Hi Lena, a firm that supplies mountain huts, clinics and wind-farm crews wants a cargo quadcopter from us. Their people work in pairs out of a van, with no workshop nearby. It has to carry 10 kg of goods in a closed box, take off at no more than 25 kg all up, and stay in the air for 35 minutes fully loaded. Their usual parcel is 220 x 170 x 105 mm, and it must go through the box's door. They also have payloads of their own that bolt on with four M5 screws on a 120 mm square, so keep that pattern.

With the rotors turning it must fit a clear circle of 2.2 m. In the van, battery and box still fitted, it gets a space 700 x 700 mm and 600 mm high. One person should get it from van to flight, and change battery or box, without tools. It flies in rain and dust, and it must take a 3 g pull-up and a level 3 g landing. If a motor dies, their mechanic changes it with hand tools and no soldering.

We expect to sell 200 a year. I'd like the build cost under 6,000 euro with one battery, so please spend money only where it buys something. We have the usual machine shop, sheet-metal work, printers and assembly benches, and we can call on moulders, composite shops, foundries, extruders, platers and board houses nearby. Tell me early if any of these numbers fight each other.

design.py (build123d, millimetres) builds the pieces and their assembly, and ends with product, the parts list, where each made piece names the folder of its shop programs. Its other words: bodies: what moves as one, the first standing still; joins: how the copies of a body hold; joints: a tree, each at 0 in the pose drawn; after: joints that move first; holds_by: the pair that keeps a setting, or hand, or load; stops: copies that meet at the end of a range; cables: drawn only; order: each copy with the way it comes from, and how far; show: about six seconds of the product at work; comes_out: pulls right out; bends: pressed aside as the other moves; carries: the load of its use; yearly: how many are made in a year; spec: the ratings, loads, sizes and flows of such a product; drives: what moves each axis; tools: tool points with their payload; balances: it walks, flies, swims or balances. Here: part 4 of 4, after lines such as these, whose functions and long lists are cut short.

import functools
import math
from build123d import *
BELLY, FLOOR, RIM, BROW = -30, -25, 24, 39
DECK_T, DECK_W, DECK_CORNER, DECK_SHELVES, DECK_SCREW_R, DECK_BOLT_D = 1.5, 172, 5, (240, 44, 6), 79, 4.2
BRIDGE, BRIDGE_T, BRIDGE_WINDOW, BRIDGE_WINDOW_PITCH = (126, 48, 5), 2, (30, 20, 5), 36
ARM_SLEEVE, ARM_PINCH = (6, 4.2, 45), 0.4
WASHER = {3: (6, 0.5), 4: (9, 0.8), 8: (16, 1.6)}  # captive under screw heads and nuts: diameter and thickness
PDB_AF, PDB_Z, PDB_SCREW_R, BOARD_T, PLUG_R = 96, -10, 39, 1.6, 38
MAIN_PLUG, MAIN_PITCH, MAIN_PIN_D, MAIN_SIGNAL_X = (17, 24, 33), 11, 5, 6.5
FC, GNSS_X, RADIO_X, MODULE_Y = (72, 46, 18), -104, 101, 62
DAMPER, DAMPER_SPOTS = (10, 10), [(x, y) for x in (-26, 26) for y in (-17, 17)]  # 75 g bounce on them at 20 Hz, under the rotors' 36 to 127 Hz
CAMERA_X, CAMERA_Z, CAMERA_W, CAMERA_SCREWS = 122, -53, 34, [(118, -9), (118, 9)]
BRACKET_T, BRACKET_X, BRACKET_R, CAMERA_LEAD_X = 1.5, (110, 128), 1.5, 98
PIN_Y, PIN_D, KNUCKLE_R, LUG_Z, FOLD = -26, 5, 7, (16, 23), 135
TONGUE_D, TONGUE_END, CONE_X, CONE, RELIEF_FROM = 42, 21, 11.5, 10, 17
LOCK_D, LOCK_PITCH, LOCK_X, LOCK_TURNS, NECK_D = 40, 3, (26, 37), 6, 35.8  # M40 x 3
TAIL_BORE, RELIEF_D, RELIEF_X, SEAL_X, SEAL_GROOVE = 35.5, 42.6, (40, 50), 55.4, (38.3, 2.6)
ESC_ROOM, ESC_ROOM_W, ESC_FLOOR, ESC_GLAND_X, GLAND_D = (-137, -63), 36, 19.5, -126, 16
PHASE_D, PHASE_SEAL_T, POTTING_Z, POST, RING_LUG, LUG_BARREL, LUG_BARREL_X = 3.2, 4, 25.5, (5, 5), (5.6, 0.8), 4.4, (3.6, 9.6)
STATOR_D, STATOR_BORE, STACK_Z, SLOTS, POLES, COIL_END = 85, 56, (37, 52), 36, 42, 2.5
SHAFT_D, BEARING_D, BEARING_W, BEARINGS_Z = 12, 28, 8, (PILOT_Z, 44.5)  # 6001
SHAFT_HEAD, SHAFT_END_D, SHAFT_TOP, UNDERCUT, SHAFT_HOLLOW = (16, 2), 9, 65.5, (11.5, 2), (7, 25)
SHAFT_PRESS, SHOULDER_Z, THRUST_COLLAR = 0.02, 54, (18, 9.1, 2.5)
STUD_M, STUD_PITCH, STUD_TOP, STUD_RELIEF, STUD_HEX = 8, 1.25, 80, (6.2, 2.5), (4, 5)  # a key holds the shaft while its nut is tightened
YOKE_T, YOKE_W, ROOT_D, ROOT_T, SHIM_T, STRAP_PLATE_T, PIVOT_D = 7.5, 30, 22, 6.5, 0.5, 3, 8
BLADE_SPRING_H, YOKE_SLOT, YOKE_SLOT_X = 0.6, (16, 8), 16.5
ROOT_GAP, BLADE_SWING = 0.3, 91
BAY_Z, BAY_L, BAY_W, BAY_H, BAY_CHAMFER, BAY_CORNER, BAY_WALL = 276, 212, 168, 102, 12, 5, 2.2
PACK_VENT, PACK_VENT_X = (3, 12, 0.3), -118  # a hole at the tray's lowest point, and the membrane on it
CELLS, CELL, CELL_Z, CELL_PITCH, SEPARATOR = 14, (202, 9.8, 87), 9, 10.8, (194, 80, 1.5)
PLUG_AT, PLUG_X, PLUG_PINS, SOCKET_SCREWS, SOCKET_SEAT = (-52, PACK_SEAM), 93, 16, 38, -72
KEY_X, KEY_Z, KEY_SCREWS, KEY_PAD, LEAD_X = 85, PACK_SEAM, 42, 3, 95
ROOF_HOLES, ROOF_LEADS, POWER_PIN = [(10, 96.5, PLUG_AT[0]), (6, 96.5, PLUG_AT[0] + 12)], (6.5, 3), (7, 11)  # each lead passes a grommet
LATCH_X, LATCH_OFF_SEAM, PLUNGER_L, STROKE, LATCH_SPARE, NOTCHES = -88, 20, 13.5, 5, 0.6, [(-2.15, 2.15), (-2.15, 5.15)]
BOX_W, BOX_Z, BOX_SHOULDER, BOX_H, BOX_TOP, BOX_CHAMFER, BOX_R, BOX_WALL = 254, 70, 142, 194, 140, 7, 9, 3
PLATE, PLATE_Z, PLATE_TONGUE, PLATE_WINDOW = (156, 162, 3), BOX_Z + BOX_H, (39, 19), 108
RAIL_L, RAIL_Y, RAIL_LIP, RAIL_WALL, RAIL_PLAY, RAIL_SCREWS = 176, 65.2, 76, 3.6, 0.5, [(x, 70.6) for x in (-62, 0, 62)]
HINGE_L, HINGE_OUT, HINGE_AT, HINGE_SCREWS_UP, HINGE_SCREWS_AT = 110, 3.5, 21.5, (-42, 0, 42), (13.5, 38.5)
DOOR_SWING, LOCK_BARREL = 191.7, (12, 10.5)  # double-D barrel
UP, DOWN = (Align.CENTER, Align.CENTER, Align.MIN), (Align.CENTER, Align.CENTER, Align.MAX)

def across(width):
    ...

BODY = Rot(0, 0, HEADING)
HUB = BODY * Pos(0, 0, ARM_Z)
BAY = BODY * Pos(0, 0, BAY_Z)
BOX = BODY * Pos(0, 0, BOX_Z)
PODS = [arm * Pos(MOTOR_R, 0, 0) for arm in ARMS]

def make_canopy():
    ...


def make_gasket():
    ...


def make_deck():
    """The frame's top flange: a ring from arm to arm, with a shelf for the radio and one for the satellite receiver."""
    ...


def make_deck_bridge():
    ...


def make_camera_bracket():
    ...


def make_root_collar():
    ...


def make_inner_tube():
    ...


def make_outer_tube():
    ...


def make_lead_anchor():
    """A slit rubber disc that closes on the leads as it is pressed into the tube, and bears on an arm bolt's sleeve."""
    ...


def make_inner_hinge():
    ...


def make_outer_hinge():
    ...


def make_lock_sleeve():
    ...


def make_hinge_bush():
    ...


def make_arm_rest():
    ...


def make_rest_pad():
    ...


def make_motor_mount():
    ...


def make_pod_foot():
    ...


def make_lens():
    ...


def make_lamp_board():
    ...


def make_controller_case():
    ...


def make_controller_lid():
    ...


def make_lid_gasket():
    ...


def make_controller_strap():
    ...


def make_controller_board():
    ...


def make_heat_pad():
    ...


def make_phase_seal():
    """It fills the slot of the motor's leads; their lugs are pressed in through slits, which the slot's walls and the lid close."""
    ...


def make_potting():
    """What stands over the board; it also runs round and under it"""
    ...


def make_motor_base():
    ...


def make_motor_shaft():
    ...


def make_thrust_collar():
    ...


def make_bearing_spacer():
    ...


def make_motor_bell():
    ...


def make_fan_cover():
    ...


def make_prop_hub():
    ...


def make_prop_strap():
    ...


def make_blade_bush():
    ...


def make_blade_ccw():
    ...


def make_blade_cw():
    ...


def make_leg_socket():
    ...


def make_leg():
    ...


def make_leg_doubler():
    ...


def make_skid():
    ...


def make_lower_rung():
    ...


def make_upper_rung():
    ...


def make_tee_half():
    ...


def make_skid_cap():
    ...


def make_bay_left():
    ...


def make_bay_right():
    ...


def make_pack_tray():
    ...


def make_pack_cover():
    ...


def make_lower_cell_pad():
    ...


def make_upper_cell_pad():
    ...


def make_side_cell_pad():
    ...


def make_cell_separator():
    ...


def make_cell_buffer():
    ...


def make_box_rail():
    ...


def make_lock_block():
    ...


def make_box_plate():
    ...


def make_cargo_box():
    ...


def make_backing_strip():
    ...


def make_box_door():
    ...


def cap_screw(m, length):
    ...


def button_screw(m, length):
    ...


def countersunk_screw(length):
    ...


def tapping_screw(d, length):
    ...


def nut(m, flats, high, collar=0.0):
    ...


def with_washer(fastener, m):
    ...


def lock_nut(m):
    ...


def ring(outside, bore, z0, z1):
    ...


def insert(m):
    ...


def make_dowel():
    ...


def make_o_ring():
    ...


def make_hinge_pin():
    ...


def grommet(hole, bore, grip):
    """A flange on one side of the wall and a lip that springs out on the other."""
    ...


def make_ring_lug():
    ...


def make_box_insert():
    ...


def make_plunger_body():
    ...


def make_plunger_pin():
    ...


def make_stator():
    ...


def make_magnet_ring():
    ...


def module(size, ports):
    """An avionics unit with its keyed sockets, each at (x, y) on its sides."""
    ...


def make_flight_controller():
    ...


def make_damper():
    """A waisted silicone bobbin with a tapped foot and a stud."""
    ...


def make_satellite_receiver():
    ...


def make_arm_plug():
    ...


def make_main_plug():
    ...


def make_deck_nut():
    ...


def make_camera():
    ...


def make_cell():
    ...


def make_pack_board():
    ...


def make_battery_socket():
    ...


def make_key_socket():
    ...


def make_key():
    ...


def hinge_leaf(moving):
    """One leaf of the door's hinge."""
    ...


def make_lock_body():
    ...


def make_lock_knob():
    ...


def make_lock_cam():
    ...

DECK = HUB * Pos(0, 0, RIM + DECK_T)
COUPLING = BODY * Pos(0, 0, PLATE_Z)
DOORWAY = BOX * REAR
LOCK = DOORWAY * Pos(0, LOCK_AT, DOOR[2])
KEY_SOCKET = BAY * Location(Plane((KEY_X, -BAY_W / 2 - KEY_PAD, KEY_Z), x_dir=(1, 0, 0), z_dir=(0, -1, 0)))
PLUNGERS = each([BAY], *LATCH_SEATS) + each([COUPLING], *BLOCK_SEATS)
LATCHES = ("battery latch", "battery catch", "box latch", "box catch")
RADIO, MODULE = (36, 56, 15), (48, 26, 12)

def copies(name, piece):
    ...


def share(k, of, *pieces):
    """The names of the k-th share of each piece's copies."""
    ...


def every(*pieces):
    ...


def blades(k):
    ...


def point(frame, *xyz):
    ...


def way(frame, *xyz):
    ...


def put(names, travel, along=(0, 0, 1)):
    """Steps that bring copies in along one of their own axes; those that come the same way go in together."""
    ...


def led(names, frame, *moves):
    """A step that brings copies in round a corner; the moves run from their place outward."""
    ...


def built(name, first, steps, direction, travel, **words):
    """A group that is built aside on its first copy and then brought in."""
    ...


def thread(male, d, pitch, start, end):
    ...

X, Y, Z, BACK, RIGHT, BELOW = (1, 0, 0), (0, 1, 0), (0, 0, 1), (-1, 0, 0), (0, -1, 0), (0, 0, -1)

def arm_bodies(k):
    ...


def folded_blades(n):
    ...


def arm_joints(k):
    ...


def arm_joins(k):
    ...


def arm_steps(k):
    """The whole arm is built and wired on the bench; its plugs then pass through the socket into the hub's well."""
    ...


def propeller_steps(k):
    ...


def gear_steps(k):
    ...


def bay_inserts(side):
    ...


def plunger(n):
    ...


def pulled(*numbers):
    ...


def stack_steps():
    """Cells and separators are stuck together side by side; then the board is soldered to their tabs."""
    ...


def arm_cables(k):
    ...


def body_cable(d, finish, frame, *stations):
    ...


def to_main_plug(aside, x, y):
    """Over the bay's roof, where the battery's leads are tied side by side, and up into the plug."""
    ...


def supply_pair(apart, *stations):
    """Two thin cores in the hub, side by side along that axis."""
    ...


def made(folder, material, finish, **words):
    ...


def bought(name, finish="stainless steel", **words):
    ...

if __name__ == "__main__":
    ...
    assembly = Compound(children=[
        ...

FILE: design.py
        *copies("Arm plug", make_arm_plug()),  # Arm plug
        *copies("Main plug", make_main_plug()),  # Main plug
        *copies("Camera bracket", make_camera_bracket()),  # Camera bracket
        *copies("Bracket screw", button_screw(3, 6)),  # Bracket screw
        *copies("Camera", make_camera()),  # Camera
        *copies("Blanking screw", button_screw(3, 4)),  # Blanking screw
        *copies("Camera screw", button_screw(3, 6)),  # Camera screw
        *copies("Deck", make_deck()),  # Deck
        *copies("Deck nut", make_deck_nut()),  # Deck nut
        *copies("Deck screw", button_screw(3, 6)),  # Deck screw
        *copies("Deck bridge", make_deck_bridge()),  # Deck bridge
        *copies("Bridge screw", button_screw(3, 8)),  # Bridge screw
        *copies("Arm sleeve", ring(ARM_SLEEVE[0] - 0.03, ARM_SLEEVE[1], 0, ARM_SLEEVE[2])),  # Arm sleeve
        *copies("Arm bolt", with_washer(cap_screw(4, 55), 4)),  # Arm bolt
        *copies("Arm nut", with_washer(lock_nut(4), 4)),  # Arm nut
        *copies("Damper", make_damper()),  # Damper
        *copies("Damper screw", button_screw(3, 5)),  # Damper screw
        *copies("Flight controller", make_flight_controller()),  # Flight controller
        *copies("Satellite receiver", make_satellite_receiver()),  # Satellite receiver
        *copies("Radio", module(RADIO, [(-RADIO[0] / 2, -4), (-RADIO[0] / 2, -18)])),  # Radio
        *copies("CAN hub", module(MODULE, [(-8, -13), (12, -13)])),  # CAN hub
        *copies("Regulator", module(MODULE, [(-8, 13), (12, 13), (MODULE[0] / 2, 0)])),  # Regulator
        *copies("Gasket", make_gasket()),  # Gasket
        *copies("Canopy", make_canopy()),  # Canopy
        *copies("Canopy screw", with_washer(button_screw(3, 6), 3)),  # Canopy screw
        *copies("Inner tube", make_inner_tube()),  # Inner tube
        *copies("Root collar", make_root_collar()),  # Root collar
        *copies("Lead anchor", make_lead_anchor()),  # Lead anchor
        *copies("Inner hinge", make_inner_hinge()),  # Inner hinge
        *copies("Fitting screw", button_screw(3, 4)),  # Fitting screw
        *copies("Arm rest", make_arm_rest()),  # Arm rest
        *copies("Rest pad", make_rest_pad()),  # Rest pad
        *copies("Rest screw", button_screw(3, 10)),  # Rest screw
        *copies("Hinge pin", make_hinge_pin()),  # Hinge pin
        *copies("Pin nut", with_washer(lock_nut(4), 4)),  # Pin nut
        *copies("Outer hinge", make_outer_hinge()),  # Outer hinge
        *copies("Hinge bush", make_hinge_bush()),  # Hinge bush
        *copies("Outer tube", make_outer_tube()),  # Outer tube
        *copies("Dowel", make_dowel()),  # Dowel
        *copies("Lock sleeve", make_lock_sleeve()),  # Lock sleeve
        *copies("Sleeve seal", make_o_ring()),  # Sleeve seal
        *copies("Motor mount", make_motor_mount()),  # Motor mount
        *copies("Pinch screw", cap_screw(4, 12)),  # Pinch screw
        *copies("Locating screw", button_screw(2.5, 4)),  # Locating screw
        *copies("Fold stud", button_screw(2.5, 4)),  # Fold stud
        *copies("Pod foot", make_pod_foot()),  # Pod foot
        *copies("Foot screw", button_screw(2.5, 8)),  # Foot screw
        *copies("Lamp board", make_lamp_board()),  # Lamp board
        *copies("Lens", make_lens()),  # Lens
        *copies("Lens screw", button_screw(2.5, 10)),  # Lens screw
        *copies("Controller case", make_controller_case()),  # Controller case
        *copies("Case screw", button_screw(3, 6)),  # Case screw
        *copies("Controller strap", make_controller_strap()),  # Controller strap
        *copies("Strap screw", cap_screw(3, 16)),  # Strap screw
        *copies("Case grommet", grommet(GLAND_D, 12.5, 5.2)),  # Case grommet
        *copies("Heat pad", make_heat_pad()),  # Heat pad
        *copies("Controller board", make_controller_board()),  # Controller board
        *copies("Controller screw", button_screw(2.5, 6)),  # Controller screw
        *copies("Phase post", ring(POST[0], 3, -POST[1], 0)),  # Phase post
        *copies("Phase lug", make_ring_lug()),  # Phase lug
        *copies("Lug screw", button_screw(3, 5)),  # Lug screw
        *copies("Phase seal", make_phase_seal()),  # Phase seal
        *copies("Potting", make_potting()),  # Potting
        *copies("Lid gasket", make_lid_gasket()),  # Lid gasket
        *copies("Controller lid", make_controller_lid()),  # Controller lid
        *copies("Lid screw", button_screw(2.5, 8)),  # Lid screw
        *copies("Motor base", make_motor_base()),  # Motor base
        *copies("Base screw", cap_screw(4, 12)),  # Base screw
        *copies("Bearing outer ring", ring(BEARING_D, 17.2, 0, BEARING_W)),  # Bearing outer ring
        *copies("Bearing inner ring", ring(17.1, SHAFT_D, 0, BEARING_W)),  # Bearing inner ring
        *copies("Bearing spacer", make_bearing_spacer()),  # Bearing spacer
        *copies("Stator", make_stator()),  # Stator
        *copies("Motor shaft", make_motor_shaft()),  # Motor shaft
        *copies("Wave spring", ring(17, 12.3, 0, SHOULDER_Z - BEARINGS_Z[1] - BEARING_W)),  # Wave spring
        *copies("Thrust collar", make_thrust_collar()),  # Thrust collar
        *copies("Motor bell", make_motor_bell()),  # Motor bell
        *copies("Magnet ring", make_magnet_ring()),  # Magnet ring
        *copies("Retainer nut", with_washer(lock_nut(STUD_M), STUD_M)),  # Retainer nut
        *copies("Fan cover", make_fan_cover()),  # Fan cover
        *copies("Prop hub", make_prop_hub()),  # Prop hub
        *copies("Prop strap", make_prop_strap()),  # Prop strap
        *copies("Prop screw", button_screw(4, 25)),  # Prop screw
        *copies("Blade bush", make_blade_bush()),  # Blade bush
        *copies("Blade spring", ring(16, 8.4, 0, BLADE_SPRING_H)),  # Blade spring
        *copies("Blade washer", ring(18, PIVOT_D, 0, SHIM_T)),  # Blade washer
        *copies("Blade bolt", button_screw(5, 18)),  # Blade bolt
        *copies("Blade CCW", make_blade_ccw()),  # Blade CCW
        *copies("Blade CW", make_blade_cw()),  # Blade CW
        *copies("Leg socket", make_leg_socket()),  # Leg socket
        *copies("Socket screw", button_screw(3, 8)),  # Socket screw
        *copies("Leg", make_leg()),  # Leg
        *copies("Leg doubler", make_leg_doubler()),  # Leg doubler
        *copies("Leg bolt", button_screw(3, 25)),  # Leg bolt
        *copies("Leg nut", lock_nut(3)),  # Leg nut
        *copies("Lower rung", make_lower_rung()),  # Lower rung
        *copies("Upper rung", make_upper_rung()),  # Upper rung
        *copies("Rung screw", button_screw(3, 16)),  # Rung screw
        *copies("Rung nut", lock_nut(3)),  # Rung nut
        *copies("Tee half", make_tee_half()),  # Tee half
        *copies("Tee screw", tapping_screw(2.9, 9.5)),  # Tee screw
        *copies("Skid", make_skid()),  # Skid
        *copies("Skid cap", make_skid_cap()),  # Skid cap
        *copies("Bay left", make_bay_left()),  # Bay left
        *copies("Bay right", make_bay_right()),  # Bay right
        *copies("Bay insert M4", insert(4)),  # Bay insert M4
        *copies("Bay insert M3", insert(3)),  # Bay insert M3
        *copies("Corner screw", button_screw(3, 4)),  # Corner screw
        *copies("Seam screw", cap_screw(3, 14)),  # Seam screw
        *copies("Seam nut", lock_nut(3)),  # Seam nut
        *copies("Bay bolt", button_screw(4, 30)),  # Bay bolt
        *copies("Power grommet", grommet(ROOF_HOLES[0][0], ROOF_LEADS[0], BAY_WALL)),  # Power grommet
        *copies("Signal grommet", grommet(ROOF_HOLES[1][0], ROOF_LEADS[1], BAY_WALL)),  # Signal grommet
        *copies("Battery socket", make_battery_socket()),  # Battery socket
        *copies("Key socket", make_key_socket()),  # Key socket
        *copies("Anti-spark key", make_key()),  # Anti-spark key
        *copies("Connector screw", button_screw(3, 6)),  # Connector screw
        *copies("Plunger body", make_plunger_body()),  # Plunger body
        *copies("Plunger pin", make_plunger_pin()),  # Plunger pin
        *copies("Box rail", make_box_rail()),  # Box rail
        *copies("Rail screw", countersunk_screw(10)),  # Rail screw
        *copies("Lock block", make_lock_block()),  # Lock block
        *copies("Block screw", countersunk_screw(20)),  # Block screw
        *copies("Pack tray", make_pack_tray()),  # Pack tray
        *copies("Pack vent", Cylinder(PACK_VENT[1] / 2, PACK_VENT[2], align=UP)),  # Pack vent
        *copies("Cell", make_cell()),  # Cell
        *copies("Cell separator", make_cell_separator()),  # Cell separator
        *copies("Lower cell pad", make_lower_cell_pad()),  # Lower cell pad
        *copies("Upper cell pad", make_upper_cell_pad()),  # Upper cell pad
        *copies("Side cell pad", make_side_cell_pad()),  # Side cell pad
        *copies("Pack board", make_pack_board()),  # Pack board
        *copies("Cell buffer", make_cell_buffer()),  # Cell buffer
        *copies("Pack cover", make_pack_cover()),  # Pack cover
        *copies("Pack screw", tapping_screw(2.2, 9.5)),  # Pack screw
        *copies("Cargo box", make_cargo_box()),  # Cargo box
        *copies("Box plate", make_box_plate()),  # Box plate
        *copies("Payload screw", button_screw(5, 16)),  # Payload screw
        *copies("Backing strip", make_backing_strip()),  # Backing strip
        *copies("Payload nut", lock_nut(5)),  # Payload nut
        *copies("Box door", make_box_door()),  # Box door
        *copies("Fixed leaf", hinge_leaf(0)),  # Fixed leaf
        *copies("Door leaf", hinge_leaf(1)),  # Door leaf
        *copies("Wall screw", button_screw(3, 6)),  # Wall screw
        *copies("Leaf screw", button_screw(3, 8)),  # Leaf screw
        *copies("Box insert", make_box_insert()),  # Box insert
        *copies("Leaf nut", lock_nut(3)),  # Leaf nut
        *copies("Lock body", make_lock_body()),  # Lock body
        *copies("Lock knob", make_lock_knob()),  # Lock knob
        *copies("Lock nut", nut(12, 18, 6)),  # Lock nut
        *copies("Lock cam", make_lock_cam()),  # Lock cam
        *copies("Cam screw", button_screw(3, 6)),  # Cam screw
    ])

ALU, STRONG_ALU, NYLON, ANODISED, BLACK, SATIN = "aluminium 6061-T6", "aluminium 7075-T6", "PA6-GF30", "#1c1c1e anodised", "#1e1e20 plastic", "#2a2a2c plastic"
PORT_Z, FC_Z, PDB_TOP = DECK_T + RIM + MODULE[2] / 2, DECK_T + RIM + BRIDGE_T + DAMPER[1] + FC[2] / 2, PDB_Z + BOARD_T
KEY_Y = -BAY_W / 2 - KEY_PAD
MOTOR = "frameless outrunner motor 85 x 15, 36 slots, 42 magnets, 100 rpm/V, 52 V 1900 W"
PLUNGER = "index plunger M8x1, 4 mm pin, 5 mm stroke, with return spring and stops; it can't be parked open"
HINGE = "continuous hinge 110, aluminium"
KEY = "anti-spark loop key and panel socket with sprung 7 mm contacts and detent, main switch, 200 A"
CAM_LOCK = "quarter-turn cam lock M12x1 with wing knob, detents and stops"

product = {
    "name": "Folding cargo quadcopter, 10 kg payload",
    "yearly": 200,
    "balances": True,
    "pieces": {
        "Hub": made("hub", NYLON, BLACK),
        "Hub insert": bought("INSERT M3x4", "brass"),
        "Hub vent": bought("self-adhesive ePTFE breather membrane 12, IP67", "white plastic", grams=0.1),
        "Camera grommet": bought("sealing grommet for a 6 hole and a 2.5 lead", "black rubber", material="rubber EPDM", grams=0.2),
        "Belly cover": made("belly_cover", "aluminium 5052-H32", ANODISED),
        "Plug seal": made("plug_seal", "rubber EPDM", "black rubber"),
        "Cover screw": bought("ISO7380 M3x6"),
        "Board spacer": bought("hexagon spacer M3 x 20, tapped through", "aluminium", material=ALU, grams=1, threads=[thread(False, 3, 0.5, (0, 0, 0), (0, 0, PDB_Z - BELLY))]),
        "Power board": made("power_board", "FR4", "green plastic"),
        "Board screw": bought("ISO7380 M3x6"),
        "Arm plug": bought("XT60 plug and board socket, keyed, 60 A", "yellow plastic", grams=7),
        "Main plug": bought("battery plug and board socket, keyed and latched, 7 mm pins and 3 signal contacts, 200 A", BLACK, grams=26),
        "Camera bracket": made("camera_bracket", "aluminium 5052-H32", ANODISED),
        "Bracket screw": bought("ISO7380 M3x6"),
        "Camera": bought("flight camera with two lamps, 5 V 2 W", BLACK, grams=28,
                         threads=[thread(False, 3, 0.5, (0, y, 0), (0, y - math.copysign(6, y), 0)) for y in across(CAMERA_W)]),
        "Camera screw": bought("ISO7380 M3x6", "blackened steel"),
        "Blanking screw": bought("ISO7380 M3x4", "blackened steel"),
        "Deck": made("deck", ALU, ANODISED),
        "Deck nut": bought("self-clinching nut M3 for 1.5 sheet", grams=0.3, threads=[thread(False, 3, 0.5, (0, 0, -1.5), (0, 0, 1.4))]),
        "Deck screw": bought("ISO7380 M3x6"),
        "Deck bridge": made("deck_bridge", ALU, ANODISED),
        "Bridge screw": bought("ISO7380 M3x8"),
        "Arm sleeve": bought("spacer sleeve 6 h9 x 4.2 x 45", "aluminium", material=STRONG_ALU, grams=2),
        "Arm bolt": bought("socket cap screw M4x55 with captive washer", grams=6.8, threads=[thread(True, 4, 0.7, (0, 0, -WASHER[4][1]), (0, 0, -55))]),
        "Arm nut": bought("nylon-insert lock nut M4 with captive washer", grams=1.3, threads=[thread(False, 4, 0.7, (0, 0, 0), (0, 0, 3.2))]),
        "Damper": bought("silicone gel vibration damper 10 x 10, M3 stud and M3 foot, 0.3 N/mm", "light blue plastic", grams=1.5,
                         threads=[thread(False, 3, 0.5, (0, 0, 0), (0, 0, 4.5)), thread(True, 3, 0.5, (0, 0, DAMPER[1]), (0, 0, DAMPER[1] + 4))]),
        "Damper screw": bought("ISO7380 M3x5"),
        "Flight controller": bought("flight controller with two inertial units and barometer, 5 V 3 W", "dark grey paint", grams=75,
                                    threads=[thread(False, 3, 0.5, (x, y, 0), (x, y, 6)) for x, y in DAMPER_SPOTS]),
        "Satellite receiver": bought("satellite receiver with compass, 5 V 0.5 W", BLACK, grams=30),
        "Radio": bought("control and video radio with internal antennas, 12 V 4 W", "dark grey paint", grams=50),
        "CAN hub": bought("CAN hub, 5 V 0.3 W", BLACK, grams=16),
        "Regulator": bought("regulator 18 to 100 V in, 12 V 3 A and two redundant 5 V 3 A out", "dark grey paint", grams=34),
        "Gasket": made("gasket", "foam", "dark grey plastic"),
        "Canopy": made("canopy", "ASA", "#e8262a plastic"),
        "Canopy screw": bought("button head screw M3x6 with captive sealing washer", grams=0.6, threads=[thread(True, 3, 0.5, (0, 0, -WASHER[3][1]), (0, 0, -6))]),
        "Inner tube": made("inner_tube", ALU, ANODISED),
        "Root collar": made("root_collar", "rubber EPDM", "black rubber"),
        "Lead anchor": made("lead_anchor", "rubber EPDM", "black rubber"),
        "Inner hinge": made("inner_hinge", ALU, ANODISED),
        "Fitting screw": bought("ISO7380 M3x4"),
        "Arm rest": made("arm_rest", NYLON, BLACK),
        "Rest pad": made("rest_pad", "rubber EPDM", "black rubber"),
        "Rest screw": bought("ISO7380 M3x10"),
        "Hinge pin": bought("shoulder screw 5 x 46, M4", material="stainless steel 420", grams=9,
                            threads=[thread(True, 4, 0.7, (0, 0, -2 * LUG_Z[1]), (0, 0, -2 * LUG_Z[1] - 7))]),
        "Pin nut": bought("nylon-insert lock nut M4 with captive washer", grams=1.3, threads=[thread(False, 4, 0.7, (0, 0, 0), (0, 0, 3.2))]),
        "Outer hinge": made("outer_hinge", ALU, ANODISED, threads=[thread(True, LOCK_D, LOCK_PITCH, (LOCK_X[0], 0, 0), (LOCK_X[1], 0, 0))]),
        "Hinge bush": made("hinge_bush", "phosphor bronze", "bronze"),
        "Outer tube": made("outer_tube", ALU, ANODISED),
        "Dowel": bought("ISO2338 3x4"),
        "Lock sleeve": made("lock_sleeve", ALU, ANODISED, threads=[thread(False, LOCK_D, LOCK_PITCH, (TONGUE_END, 0, 0), (RELIEF_X[0], 0, 0))]),
        "Sleeve seal": bought("ORING 34x2", "black rubber"),
        "Motor mount": made("motor_mount", ALU, ANODISED),
        "Pinch screw": bought("ISO4762 M4x12"),
        "Locating screw": bought("ISO7380 M2.5x4"),
        "Fold stud": bought("ISO7380 M2.5x4", "blackened steel"),
        "Pod foot": made("pod_foot", NYLON, BLACK),
        "Foot screw": bought("ISO7380 M2.5x8", "blackened steel"),
        "Lamp board": made("lamp_board", "FR4", "white plastic"),
        "Lens": made("lens", "PC", "clear"),
        "Lens screw": bought("ISO7380 M2.5x10"),
        "Controller case": made("controller_case", ALU, ANODISED),
        "Case screw": bought("ISO7380 M3x6"),
        "Controller strap": made("controller_strap", ALU, ANODISED),
        "Strap screw": bought("ISO4762 M3x16"),
        "Case grommet": bought("cable grommet 16 x 12.5", "black rubber", material="rubber EPDM", grams=1),
        "Heat pad": made("heat_pad", "silicone", "light blue plastic"),
        "Controller board": made("controller_board", "FR4", "green plastic"),
        "Controller screw": bought("ISO7380 M2.5x6"),
        "Phase post": bought("solder-on screw terminal M3, 5 x 5, tinned brass, 50 A", "tin", material="brass C360", grams=0.5,
                             threads=[thread(False, 3, 0.5, (0, 0, 0), (0, 0, -POST[1]))]),
        "Phase lug": bought("crimp ring lug M3 for 14 AWG, tinned copper, its barrel insulated by an adhesive sleeve", "tin", material="copper", grams=0.7),
        "Lug screw": bought("ISO7380 M3x5"),
        "Phase seal": made("phase_seal", "silicone", "black rubber"),
        "Potting": bought("silicone potting resin, two-part, heat conducting", "dark grey plastic", material="silicone", grams=10),
        "Lid gasket": made("lid_gasket", "silicone", "black rubber"),
        "Controller lid": made("controller_lid", NYLON, BLACK),
        "Lid screw": bought("ISO7380 M2.5x8", "blackened steel"),
        "Motor base": made("motor_base", ALU, ANODISED),
        "Base screw": bought("ISO4762 M4x12"),
        "Bearing outer ring": bought("BEARING 6001"),
        "Bearing inner ring": bought("BEARING 6001"),
        "Bearing spacer": made("bearing_spacer", ALU, "aluminium"),
        "Stator": bought(MOTOR, "copper", grams=285),
        "Motor shaft": made("motor_shaft", "stainless steel 420", "stainless steel",
                            threads=[thread(True, STUD_M, STUD_PITCH, (0, 0, SHAFT_TOP + STUD_RELIEF[1]), (0, 0, STUD_TOP))]),
        "Wave spring": bought("wave spring washer 12.3 x 17, 2.8 free, 40 N at 1.5", grams=0.3),
        "Thrust collar": made("thrust_collar", "stainless steel 420", "stainless steel"),
        "Motor bell": made("motor_bell", ALU, ANODISED),
        "Magnet ring": bought(MOTOR, "steel", grams=105),
        "Retainer nut": bought("nylon-insert lock nut M8 with captive washer", grams=7.8, threads=[thread(False, STUD_M, STUD_PITCH, (0, 0, 0), (0, 0, 6.8))]),
        "Fan cover": made("fan_cover", "aluminium 5052-H32", ANODISED),
        "Prop hub": made("prop_hub", ALU, ANODISED),
        "Prop strap": made("prop_strap", ALU, ANODISED),
        "Prop screw": bought("ISO7380 M4x25", "blackened steel"),
        "Blade bush": made("blade_bush", "stainless steel 303", "stainless steel"),
        "Blade spring": bought("wave spring washer 8.4 x 16, 1.3 free, 120 N at 0.6", grams=0.3),
        "Blade washer": bought("acetal thrust washer 8 x 18 x 0.5", BLACK, material="acetal (POM)", grams=0.2),
        "Blade bolt": bought("ISO7380 M5x18", "blackened steel"),
        "Blade CCW": made("blade_ccw", NYLON, SATIN),
        "Blade CW": made("blade_cw", NYLON, SATIN),
        "Leg socket": made("leg_socket", ALU, ANODISED),
        "Socket screw": bought("ISO7380 M3x8"),
        "Leg": made("leg", STRONG_ALU, ANODISED),
        "Leg doubler": made("leg_doubler", STRONG_ALU, "aluminium"),
        "Leg bolt": bought("ISO7380 M3x25"),
        "Leg nut": bought("ISO10511 M3"),
        "Lower rung": made("lower_rung", NYLON, BLACK),
        "Upper rung": made("upper_rung", NYLON, BLACK),
        "Rung screw": bought("ISO7380 M3x16"),
        "Rung nut": bought("ISO10511 M3"),
        "Tee half": made("tee_half", NYLON, BLACK),
        "Tee screw": bought("TAPPING 2.9x9.5"),
        "Skid": made("skid", STRONG_ALU, ANODISED),
        "Skid cap": made("skid_cap", "rubber EPDM", "black rubber"),
        "Bay left": made("bay_left", NYLON, BLACK),
        "Bay right": made("bay_right", NYLON, BLACK),
        "Bay insert M4": bought("INSERT M4x6", "brass"),
        "Bay insert M3": bought("INSERT M3x4", "brass"),
        "Corner screw": bought("ISO7380 M3x4"),
        "Seam screw": bought("ISO4762 M3x14"),
        "Seam nut": bought("ISO10511 M3"),
        "Bay bolt": bought("ISO7380 M4x30"),
        "Power grommet": bought("sealing grommet for a 10 hole and a 6.5 lead", "black rubber", material="rubber EPDM", grams=0.4),
        "Signal grommet": bought("sealing grommet for a 6 hole and a 3 lead", "black rubber", material="rubber EPDM", grams=0.2),
        "Battery socket": bought("blind-mate battery connector, floating 7 mm pins and 3 signal pins, 200 A", BLACK, grams=25),
        "Key socket": bought(KEY, BLACK, grams=28),
        "Anti-spark key": bought(KEY, "yellow plastic", grams=16),
        "Connector screw": bought("ISO7380 M3x6"),
        "Plunger body": bought(PLUNGER, grams=6,
                               threads=[thread(True, 8, 1, (0, 0, 0), (0, 0, -PLUNGER_L))]),
        "Plunger pin": bought(PLUNGER, BLACK, grams=5),
        "Box rail": made("box_rail", "PA12", BLACK),
        "Rail screw": bought("ISO10642 M4x10"),
        "Lock block": made("lock_block", ALU, ANODISED),
        "Block screw": bought("ISO10642 M4x20"),
        "Pack tray": made("pack_tray", "PC-ABS V0", BLACK),
        "Pack vent": bought("self-adhesive ePTFE breather membrane 12, IP67", "white plastic", grams=0.1),
        "Cell": bought("semi-solid lithium NMC pouch cell 3.7 V 34 Ah, 5C, 307 Wh/kg", "aluminium", grams=410),
        "Cell separator": made("cell_separator", "foam", "dark grey plastic"),
        "Lower cell pad": made("lower_cell_pad", "foam", "dark grey plastic"),
        "Upper cell pad": made("upper_cell_pad", "foam", "dark grey plastic"),
        "Side cell pad": made("side_cell_pad", "foam", "dark grey plastic"),
        "Pack board": bought("14S battery management and protection board, 200 A, with current gauge, CAN, thermistor, fuse and flanged, shrouded socket", "green plastic", grams=95),
        "Cell buffer": made("cell_buffer", "foam", "dark grey plastic"),
        "Pack cover": made("pack_cover", "PC-ABS V0", BLACK),
        "Pack screw": bought("TAPPING 2.2x9.5"),
        "Cargo box": made("cargo_box", "HDPE", SATIN),
        "Box plate": made("box_plate", "aluminium 5052-H32", ANODISED),
        "Payload screw": bought("ISO7380 M5x16"),
        "Backing strip": made("backing_strip", "aluminium 5052-H32", "aluminium"),
        "Payload nut": bought("ISO7040 M5"),
        "Box door": made("box_door", "aluminium 5052-H32", ANODISED),
        "Fixed leaf": bought(HINGE, ANODISED, grams=8),
        "Door leaf": bought(HINGE, ANODISED, grams=9),
        "Wall screw": bought("ISO7380 M3x6"),
        "Leaf screw": bought("ISO7380 M3x8"),
        "Box insert": bought("flanged knurled insert M3 x 4", "brass", material="brass C360", grams=0.5,
                             threads=[thread(False, 3, 0.5, (0, 0, 0), (0, 0, -BOX_WALL - 1))]),
        "Leaf nut": bought("ISO10511 M3"),
        "Lock body": bought(CAM_LOCK, grams=9, threads=[thread(True, 12, 1, (0, 0, 0), (0, 0, -9.5))]),
        "Lock knob": bought(CAM_LOCK, BLACK, grams=6, threads=[thread(False, 3, 0.5, (0, 0, -11.5), (0, 0, -3.5))]),
        "Lock nut": bought("ISO4035 M12x1"),
        "Lock cam": bought("cranked cam 22 for a cam lock", grams=5),
        "Cam screw": bought("ISO7380 M3x6"),
    },
    "bodies": {
        "frame": ["Hub-1"],
        **{name: members for k in range(4) for name, members in arm_bodies(k).items()},
        "battery": every("Pack tray", "Pack vent", "Cell", "Cell separator", "Lower cell pad", "Upper cell pad", "Side cell pad", "Cell buffer", "Pack board", "Pack cover", "Pack screw"),
        "key": ["Anti-spark key-1"],
        **{name: [pin] for name, pin in zip(LATCHES, every("Plunger pin"))},
        "box": every("Cargo box", "Box plate", "Payload screw", "Backing strip", "Payload nut", "Box insert", "Fixed leaf", "Wall screw"),
        "door": every("Box door", "Door leaf", "Leaf screw", "Leaf nut", "Lock body", "Lock nut"),
        "door lock": every("Lock knob", "Lock cam", "Cam screw"),
    },
    "joins": [
        *[join for k in range(4) for join in arm_joins(k)],
        *[[copy, "Hub-1", "press"] for copy in every("Hub insert", "Camera grommet")],
        *[[copy, host, "press"] for side, host in ((1, "Bay left-1"), (-1, "Bay right-1")) for copy in bay_inserts(side)],
        *[[copy, "Cargo box-1", "press"] for copy in every("Box insert")],
        *[[copy, "Deck-1", "press"] for copy in every("Deck nut")],
        ["Main plug-1", "Power board-1", "solder"],
        *[[pad, f"Cell-{n}", "glue"] for k, n in enumerate((CELLS, 1)) for pad in share(k, 2, "Side cell pad")],
        *[[copy, "Deck-1", "glue"] for copy in every("Satellite receiver", "Radio", "CAN hub", "Regulator")],
        *[[rung_copy, leg, "clamp"] for k in range(2) for rung_copy in share(k, 2, "Lower rung", "Upper rung") for leg in share(k, 2, "Leg")],
        *[[half, tube_copy, "clamp"] for k in range(4) for half in share(k, 4, "Tee half") for tube_copy in (f"Leg-{k + 1}", f"Skid-{k // 2 + 1}")],
        *[[cap, f"Skid-{k + 1}", "press"] for k in range(2) for cap in share(k, 2, "Skid cap")],
        *[[cell, "Pack board-1", "solder"] for cell in every("Cell")], *[[pad, cell, "glue"] for pad, cell in zip(every("Cell separator"), every("Cell"))],
        # Neutral silicone seals the pack's lapped seam, and beds the socket's flanges in its window
        *[[copy, "Pack tray-1", "glue"] for copy in every("Pack cover", "Pack board", "Pack vent")],
        *[[copy, "Bay right-1", "press"] for copy in every("Power grommet", "Signal grommet")],
        ["Gasket-1", "Hub-1", "glue"], ["Cell buffer-1", "Pack board-1", "glue"],
        # The belly cover and its screws are bedded in neutral silicone too
        ["Hub vent-1", "Hub-1", "glue"], ["Belly cover-1", "Hub-1", "glue"], ["Plug seal-1", "Belly cover-1", "glue"], ["Plug seal-1", "Main plug-1", "press"],
        *[[pad, host, "glue"] for name, host in (("Lower cell pad", "Pack tray-1"), ("Upper cell pad", "Pack cover-1")) for pad in every(name)],
    ],
    "joints": [
        *[joint for k in range(4) for joint in arm_joints(k)],
        *[{"name": name, "type": "slide", "on": "frame", "moves": name, "at": point(PLUNGERS[i], 0, 0, 0), "axis": way(PLUNGERS[i], *Z),
           "range": [0, STROKE], "holds_by": [f"Plunger body-{i + 1}", f"Plunger pin-{i + 1}"]} for i, name in enumerate(LATCHES)],
        {"name": "battery", "type": "slide", "on": "frame", "moves": "battery", "at": point(BAY, 0, 0, BAY_H / 2), "axis": way(BODY, *BACK), "range": [0, BAY_L],
         "comes_out": True, "after": dict.fromkeys(LATCHES[:2], STROKE), "holds_by": ["Plunger pin-1", "Pack cover-1"]},
        {"name": "key", "type": "slide", "on": "frame", "moves": "key", "at": point(KEY_SOCKET, -8, 0, 12), "axis": way(KEY_SOCKET, *Z), "range": [0, POWER_PIN[1] + 1],
         "comes_out": True, "holds_by": ["Key socket-1", "Anti-spark key-1"]},
        {"name": "box", "type": "slide", "on": "frame", "moves": "box", "at": point(COUPLING, 0, 0, 0), "axis": way(BODY, *BACK), "range": [0, (RAIL_L + PLATE[0]) / 2 + PLATE_TONGUE[0]],
         "comes_out": True, "after": dict.fromkeys(LATCHES[2:], STROKE), "holds_by": ["Plunger pin-3", "Box plate-1"]},
        {"name": "door", "type": "hinge", "on": "box", "moves": "door", "at": point(DOORWAY, 0, HINGE_AT, HINGE_OUT), "axis": way(DOORWAY, *X), "range": [0, DOOR_SWING],
         "after": {"door lock": 90}, "holds_by": ["Lock cam-1", "Cargo box-1"]},
        {"name": "door lock", "type": "hinge", "on": "door", "moves": "door lock", "at": point(LOCK, 0, 0, 0), "axis": way(LOCK, *Z), "range": [0, 90],
         "holds_by": ["Lock body-1", "Lock knob-1"]},
    ],
    "stops": [
        *[{"joint": f"fold {n}", "at": angle, "between": [f"Outer hinge-{n}", f"Inner hinge-{n}"]} for n in range(1, 5) for angle in (0, FOLD)],
        *[{"joint": f"blade {k + 1}{side}", "at": angle, "between": [copy, f"Prop hub-{k + 1}"]} for k in range(4) for side, copy in zip("ab", blades(k)) for angle in across(2 * BLADE_SWING)],
        {"joint": "battery", "at": 0, "between": ["Pack tray-1", "Bay left-1"]},
        {"joint": "box", "at": 0, "between": ["Box plate-1", "Lock block-1"]},
        {"joint": "door", "at": 0, "between": ["Box door-1", "Cargo box-1"]},
        {"joint": "door", "at": DOOR_SWING, "between": ["Door leaf-1", "Wall screw-2"]},
    ],
    # The sleeve holds an arm open; folded, its stud lies in the hole of the rubber pad on the next arm's rest
    "bends": [[f"Rest pad-{(k - 1) % 4 + 1}", f"Fold stud-{k + 1}"] for k in range(4)],
    # Direct drive at 100 rpm/V, 0.095 N m/A. A rotor gives 65 N for 2.2 N m at 2720 rpm in loaded hover, and 127 N for 4.4 N m at 3800 rpm;
    # the controller limits the phase current to 48 A.
    # The bell drives the propeller by four off-centre screws; the shaft carries thrust only.
    "drives": [{"joint": f"rotor {n}", "by": [f"Stator-{n}", f"Magnet ring-{n}"], "rated": 2.6, "peak": 4.6, "speed": 3800 * 6, "brake": False} for n in range(1, 5)],
    "tools": [{"on": "Cargo box-1", "at": point(BOX, 0, 0, BOX_SHOULDER / 2), "payload_kg": 10}],
    "carries": [{"on": ["Cargo box-1"], "newtons": 98}],

    # 51.8 V main rail, 57 A in hover and 165 A peak: 14 cells, pack board, battery socket, anti-spark key (in the plus lead: pulling it stops
    #   all drives), paired 8 AWG leads, main plug, power board; from its four plugs a 12 AWG pair (14 A, 41 A peak) runs through each arm to its controller.
    # Each controller drives its motor by three 14 AWG phase leads with ring lugs (23 A, 48 A peak), without an encoder, and its lamp by a thin pair
    #   (12 V, 0.05 A) behind a resistor and a fuse, so that a short there leaves the gate drivers their supply.
    # 12 V, 3 A and 5 V, 3 A: the regulator, on a fused outlet of the power board; 12 V feeds the radio, 5 V the flight controller and through it the camera.
    # Signals: CAN at 500 kbit/s from the flight controller to the CAN hub, on to the power board and by a shielded lead to each controller and to the pack
    #   board, which reports current, charge, cell voltages and temperature, and in flight warns but doesn't cut; satellite receiver, radio and camera to the
    #   flight controller. The compass stands at the tail, away from the battery's leads.
    "cables": [
        *[lead for k in range(4) for lead in arm_cables(k)],
        body_cable(6.5, "red rubber", BAY, ((LEAD_X - 1, SOCKET_SEAT, KEY_Z), RIGHT), ((LEAD_X - 1, KEY_Y, KEY_Z), RIGHT)),
        body_cable(6.5, "red rubber", BAY, ((LEAD_X, KEY_Y - 7, KEY_Z + 17), Z), ((LEAD_X, KEY_Y - 7, BAY_H - 6), Z), ((LEAD_X - 8, -68, BAY_H + 20), (-0.7, 1, 0)),
                   *to_main_plug(-3.3, 0, -MAIN_PITCH / 2)),
        body_cable(ROOF_LEADS[0], "black rubber", BAY, ((*ROOF_HOLES[0][1:], PLUG_AT[1] + 13), Z), ((*ROOF_HOLES[0][1:], BAY_H), Z), *to_main_plug(3.3, 0, MAIN_PITCH / 2)),
        body_cable(ROOF_LEADS[1], "grey rubber", BAY, ((*ROOF_HOLES[1][1:], PLUG_AT[1] + 13), Z), ((*ROOF_HOLES[1][1:], BAY_H), Z), *to_main_plug(8.2, MAIN_SIGNAL_X, 0)),
        *supply_pair(X, ((-8, -26, PDB_TOP), Z), ((-8, -37, RIM - 4), Z), ((-8, 13 - MODULE_Y, PORT_Z), RIGHT)),
        body_cable(3, "grey rubber", HUB, ((-8, 26, PDB_TOP), Z), ((-8, 37, RIM - 4), Z), ((-8, MODULE_Y - 13, PORT_Z), Y)),
        *supply_pair(X, ((12, 13 - MODULE_Y, PORT_Z), Y), ((12, -FC[1] / 2, FC_Z), Y)),
        body_cable(3, "grey rubber", HUB, ((12, MODULE_Y - 13, PORT_Z), RIGHT), ((12, FC[1] / 2, FC_Z), RIGHT)),
        *supply_pair(Z, ((MODULE[0] / 2, -MODULE_Y, PORT_Z), X), ((46, -42, PORT_Z + 2), (0.4, 1, 0)), ((RADIO_X - RADIO[0] / 2, -18, PORT_Z + 1.5), X)),
        body_cable(3, "grey rubber", HUB, ((RADIO_X - RADIO[0] / 2, -4, PORT_Z + 1.5), BACK), ((FC[0] / 2, -8, FC_Z), BACK)),
        body_cable(3, "grey rubber", HUB, ((GNSS_X + 21, 0, PORT_Z + 1), X), ((-FC[0] / 2, 10, FC_Z), X)),
        body_cable(2.5, "black rubber", HUB, ((CAMERA_X - 6, 0, CAMERA_Z), BACK), ((CAMERA_LEAD_X, 0, BELLY - 4), Z), ((CAMERA_LEAD_X, 0, -16), Z),
                   ((CAMERA_LEAD_X, 36, RIM - 6), Z), ((80, 38, FC_Z - 6), BACK), ((58, 24, FC_Z - 2), (-1, -1, 0.2)), ((FC[0] / 2, 12, FC_Z), BACK)),
    ],
    "order": [
        {"put": ["Hub-1"]}, *put(every("Hub insert"), 10),
        *put(every("Camera grommet"), 60), led(every("Hub vent"), HUB, (-10, 0, 3), (0, 0, 50)),
        *built("belly", ["Belly cover-1"], [*put(every("Board spacer", "Plug seal"), 5), *put(share(1, 2, "Cover screw"), 10)], BELOW, 25),
        *put(share(0, 2, "Cover screw"), 10),
        *built("power board", ["Power board-1"], [*put(every("Arm plug"), 5), *put(["Main plug-1"], 5, BELOW)], Z, 75), *put(every("Board screw"), 10),
        *put(["Camera bracket-1"], 10, BELOW), *put(every("Bracket screw"), 10), *put(["Camera-1"], 30, X), *put(every("Camera screw", "Blanking screw"), 10),
        *[step for k in range(4) for step in arm_steps(k)],
        *put(every("Arm sleeve"), 55), *built("deck", ["Deck-1"], put(every("Deck nut"), 5, BELOW), Z, 10), *put(every("Arm bolt"), 60),
        *put(every("Arm nut", "Deck screw"), 12),
        *put(every("Leg socket"), 10, BELOW), *put(every("Socket screw"), 14),
        *gear_steps(0), *gear_steps(1),
        *built("bay", ["Bay right-1"], [
            *put(bay_inserts(-1), 85), *put(["Battery socket-1"], 80, Y), {"put": ["Key socket-1", "Anti-spark key-1"], "from": way(KEY_SOCKET, *Z), "travel": 10},
            *put(every("Connector screw"), 85), *put(every("Power grommet", "Signal grommet"), 10), plunger(1), plunger(2),
            *built("left shell", ["Bay left-1"], put(bay_inserts(1), 8), way(BODY, *Y), 10),
            led(every("Seam screw")[:3], BODY, (0, 18, 0), (0, 0, 25)), led(every("Seam screw")[3:], BODY, (0, 18, 0), (0, 0, -25)), *put(every("Seam nut"), 10),
            *put(every("Box rail"), 10, BELOW), *put(every("Rail screw"), 20), *put(["Lock block-1"], 10, BELOW), *put(every("Block screw"), 25),
            plunger(3), plunger(4), *put(every("Corner screw"), 10)], BELOW, 60),
        *put(every("Bay bolt"), 35),
        *put(every("Satellite receiver", "Radio", "CAN hub", "Regulator"), 10),
        *built("bridge", ["Deck bridge-1"], [*built("damped controller", ["Flight controller-1"], put(every("Damper"), 10, BELOW), Z, 10),
                                             *put(every("Damper screw"), 10)], Z, 20), *put(every("Bridge screw"), 12),
        *put(["Gasket-1"], 35), *put(["Canopy-1"], 55), *put(every("Canopy screw"), 25),
        *[step for k in range(4) for step in propeller_steps(k)],
        *built("cargo box", ["Cargo box-1"], [
            *put(["Box plate-1"], 10), *put(every("Payload screw"), 20), led(every("Box insert"), DOORWAY, (0, 0, -8), (0, 50, 0), (0, 0, 30)),
            *[led(every(name), BODY, (0, 0, -110), (-BOX_W, 0, 0)) for name in ("Backing strip", "Payload nut")],
            {"group": "door", "steps": [
                {"put": ["Box door-1"]}, {"put": ["Fixed leaf-1", "Door leaf-1"], "from": way(DOORWAY, *Z), "travel": 10}, *put(every("Leaf screw"), 12),
                *put(every("Leaf nut"), 10), {"put": ["Lock body-1", "Lock knob-1"], "from": way(LOCK, *Z), "travel": 15}, *put(["Lock nut-1"], 15),
                *put(["Lock cam-1"], 10, BELOW), *put(["Cam screw-1"], 10)]},
            led(["@door"], DOORWAY, (0, -4.4, 0), (0, 0, 25)), *put(every("Wall screw"), 12)],
            way(BODY, *BACK), 300, aside=pulled(3, 4)),
        *built("battery", ["Pack tray-1"], [
            *put(every("Pack vent", "Lower cell pad"), 55), *built("cell stack", ["Cell-1"], stack_steps(), Z, 60),
            *built("pack lid", ["Pack cover-1"], put(every("Upper cell pad"), 55), Z, 60), *put(every("Pack screw"), 65)], way(BODY, *BACK), 245, aside=pulled(1, 2)),
    ],
    "show": [
        {"move": {f"rotor {k + 1}": 2160 * (-1) ** k for k in range(4)}, "seconds": 3, "steady": True},
        {"move": {"key": POWER_PIN[1] + 1, "door lock": 90, **dict.fromkeys(LATCHES, STROKE), **{f"sleeve {n}": 360 * LOCK_TURNS for n in range(1, 5)}}, "seconds": 0.7},
        {"move": {"door": 180, "box": 90, "battery": 130, **{name: angle for n in range(1, 5) for name, angle in folded_blades(n).items()}}, "seconds": 1.2},
        {"move": {f"fold {n}": FOLD for n in range(1, 5)}, "seconds": 1.8},
    ],
    # A locked arm carries 185 N at its motor, and the gear a landing at 3 g
    "spec": {"grams": 15000, "volts": 51.8, "watts": 3000, "run_hours": 0.58,
             "loads": [{"on": "Motor base-1", "newtons": 185, "way": Z, "at": point(PODS[0], 0, 0, STACK_Z[1])},
                       {"on": "Deck-1", "newtons": 780, "way": BELOW, "at": point(DECK, 0, 0, 0)}]},
}
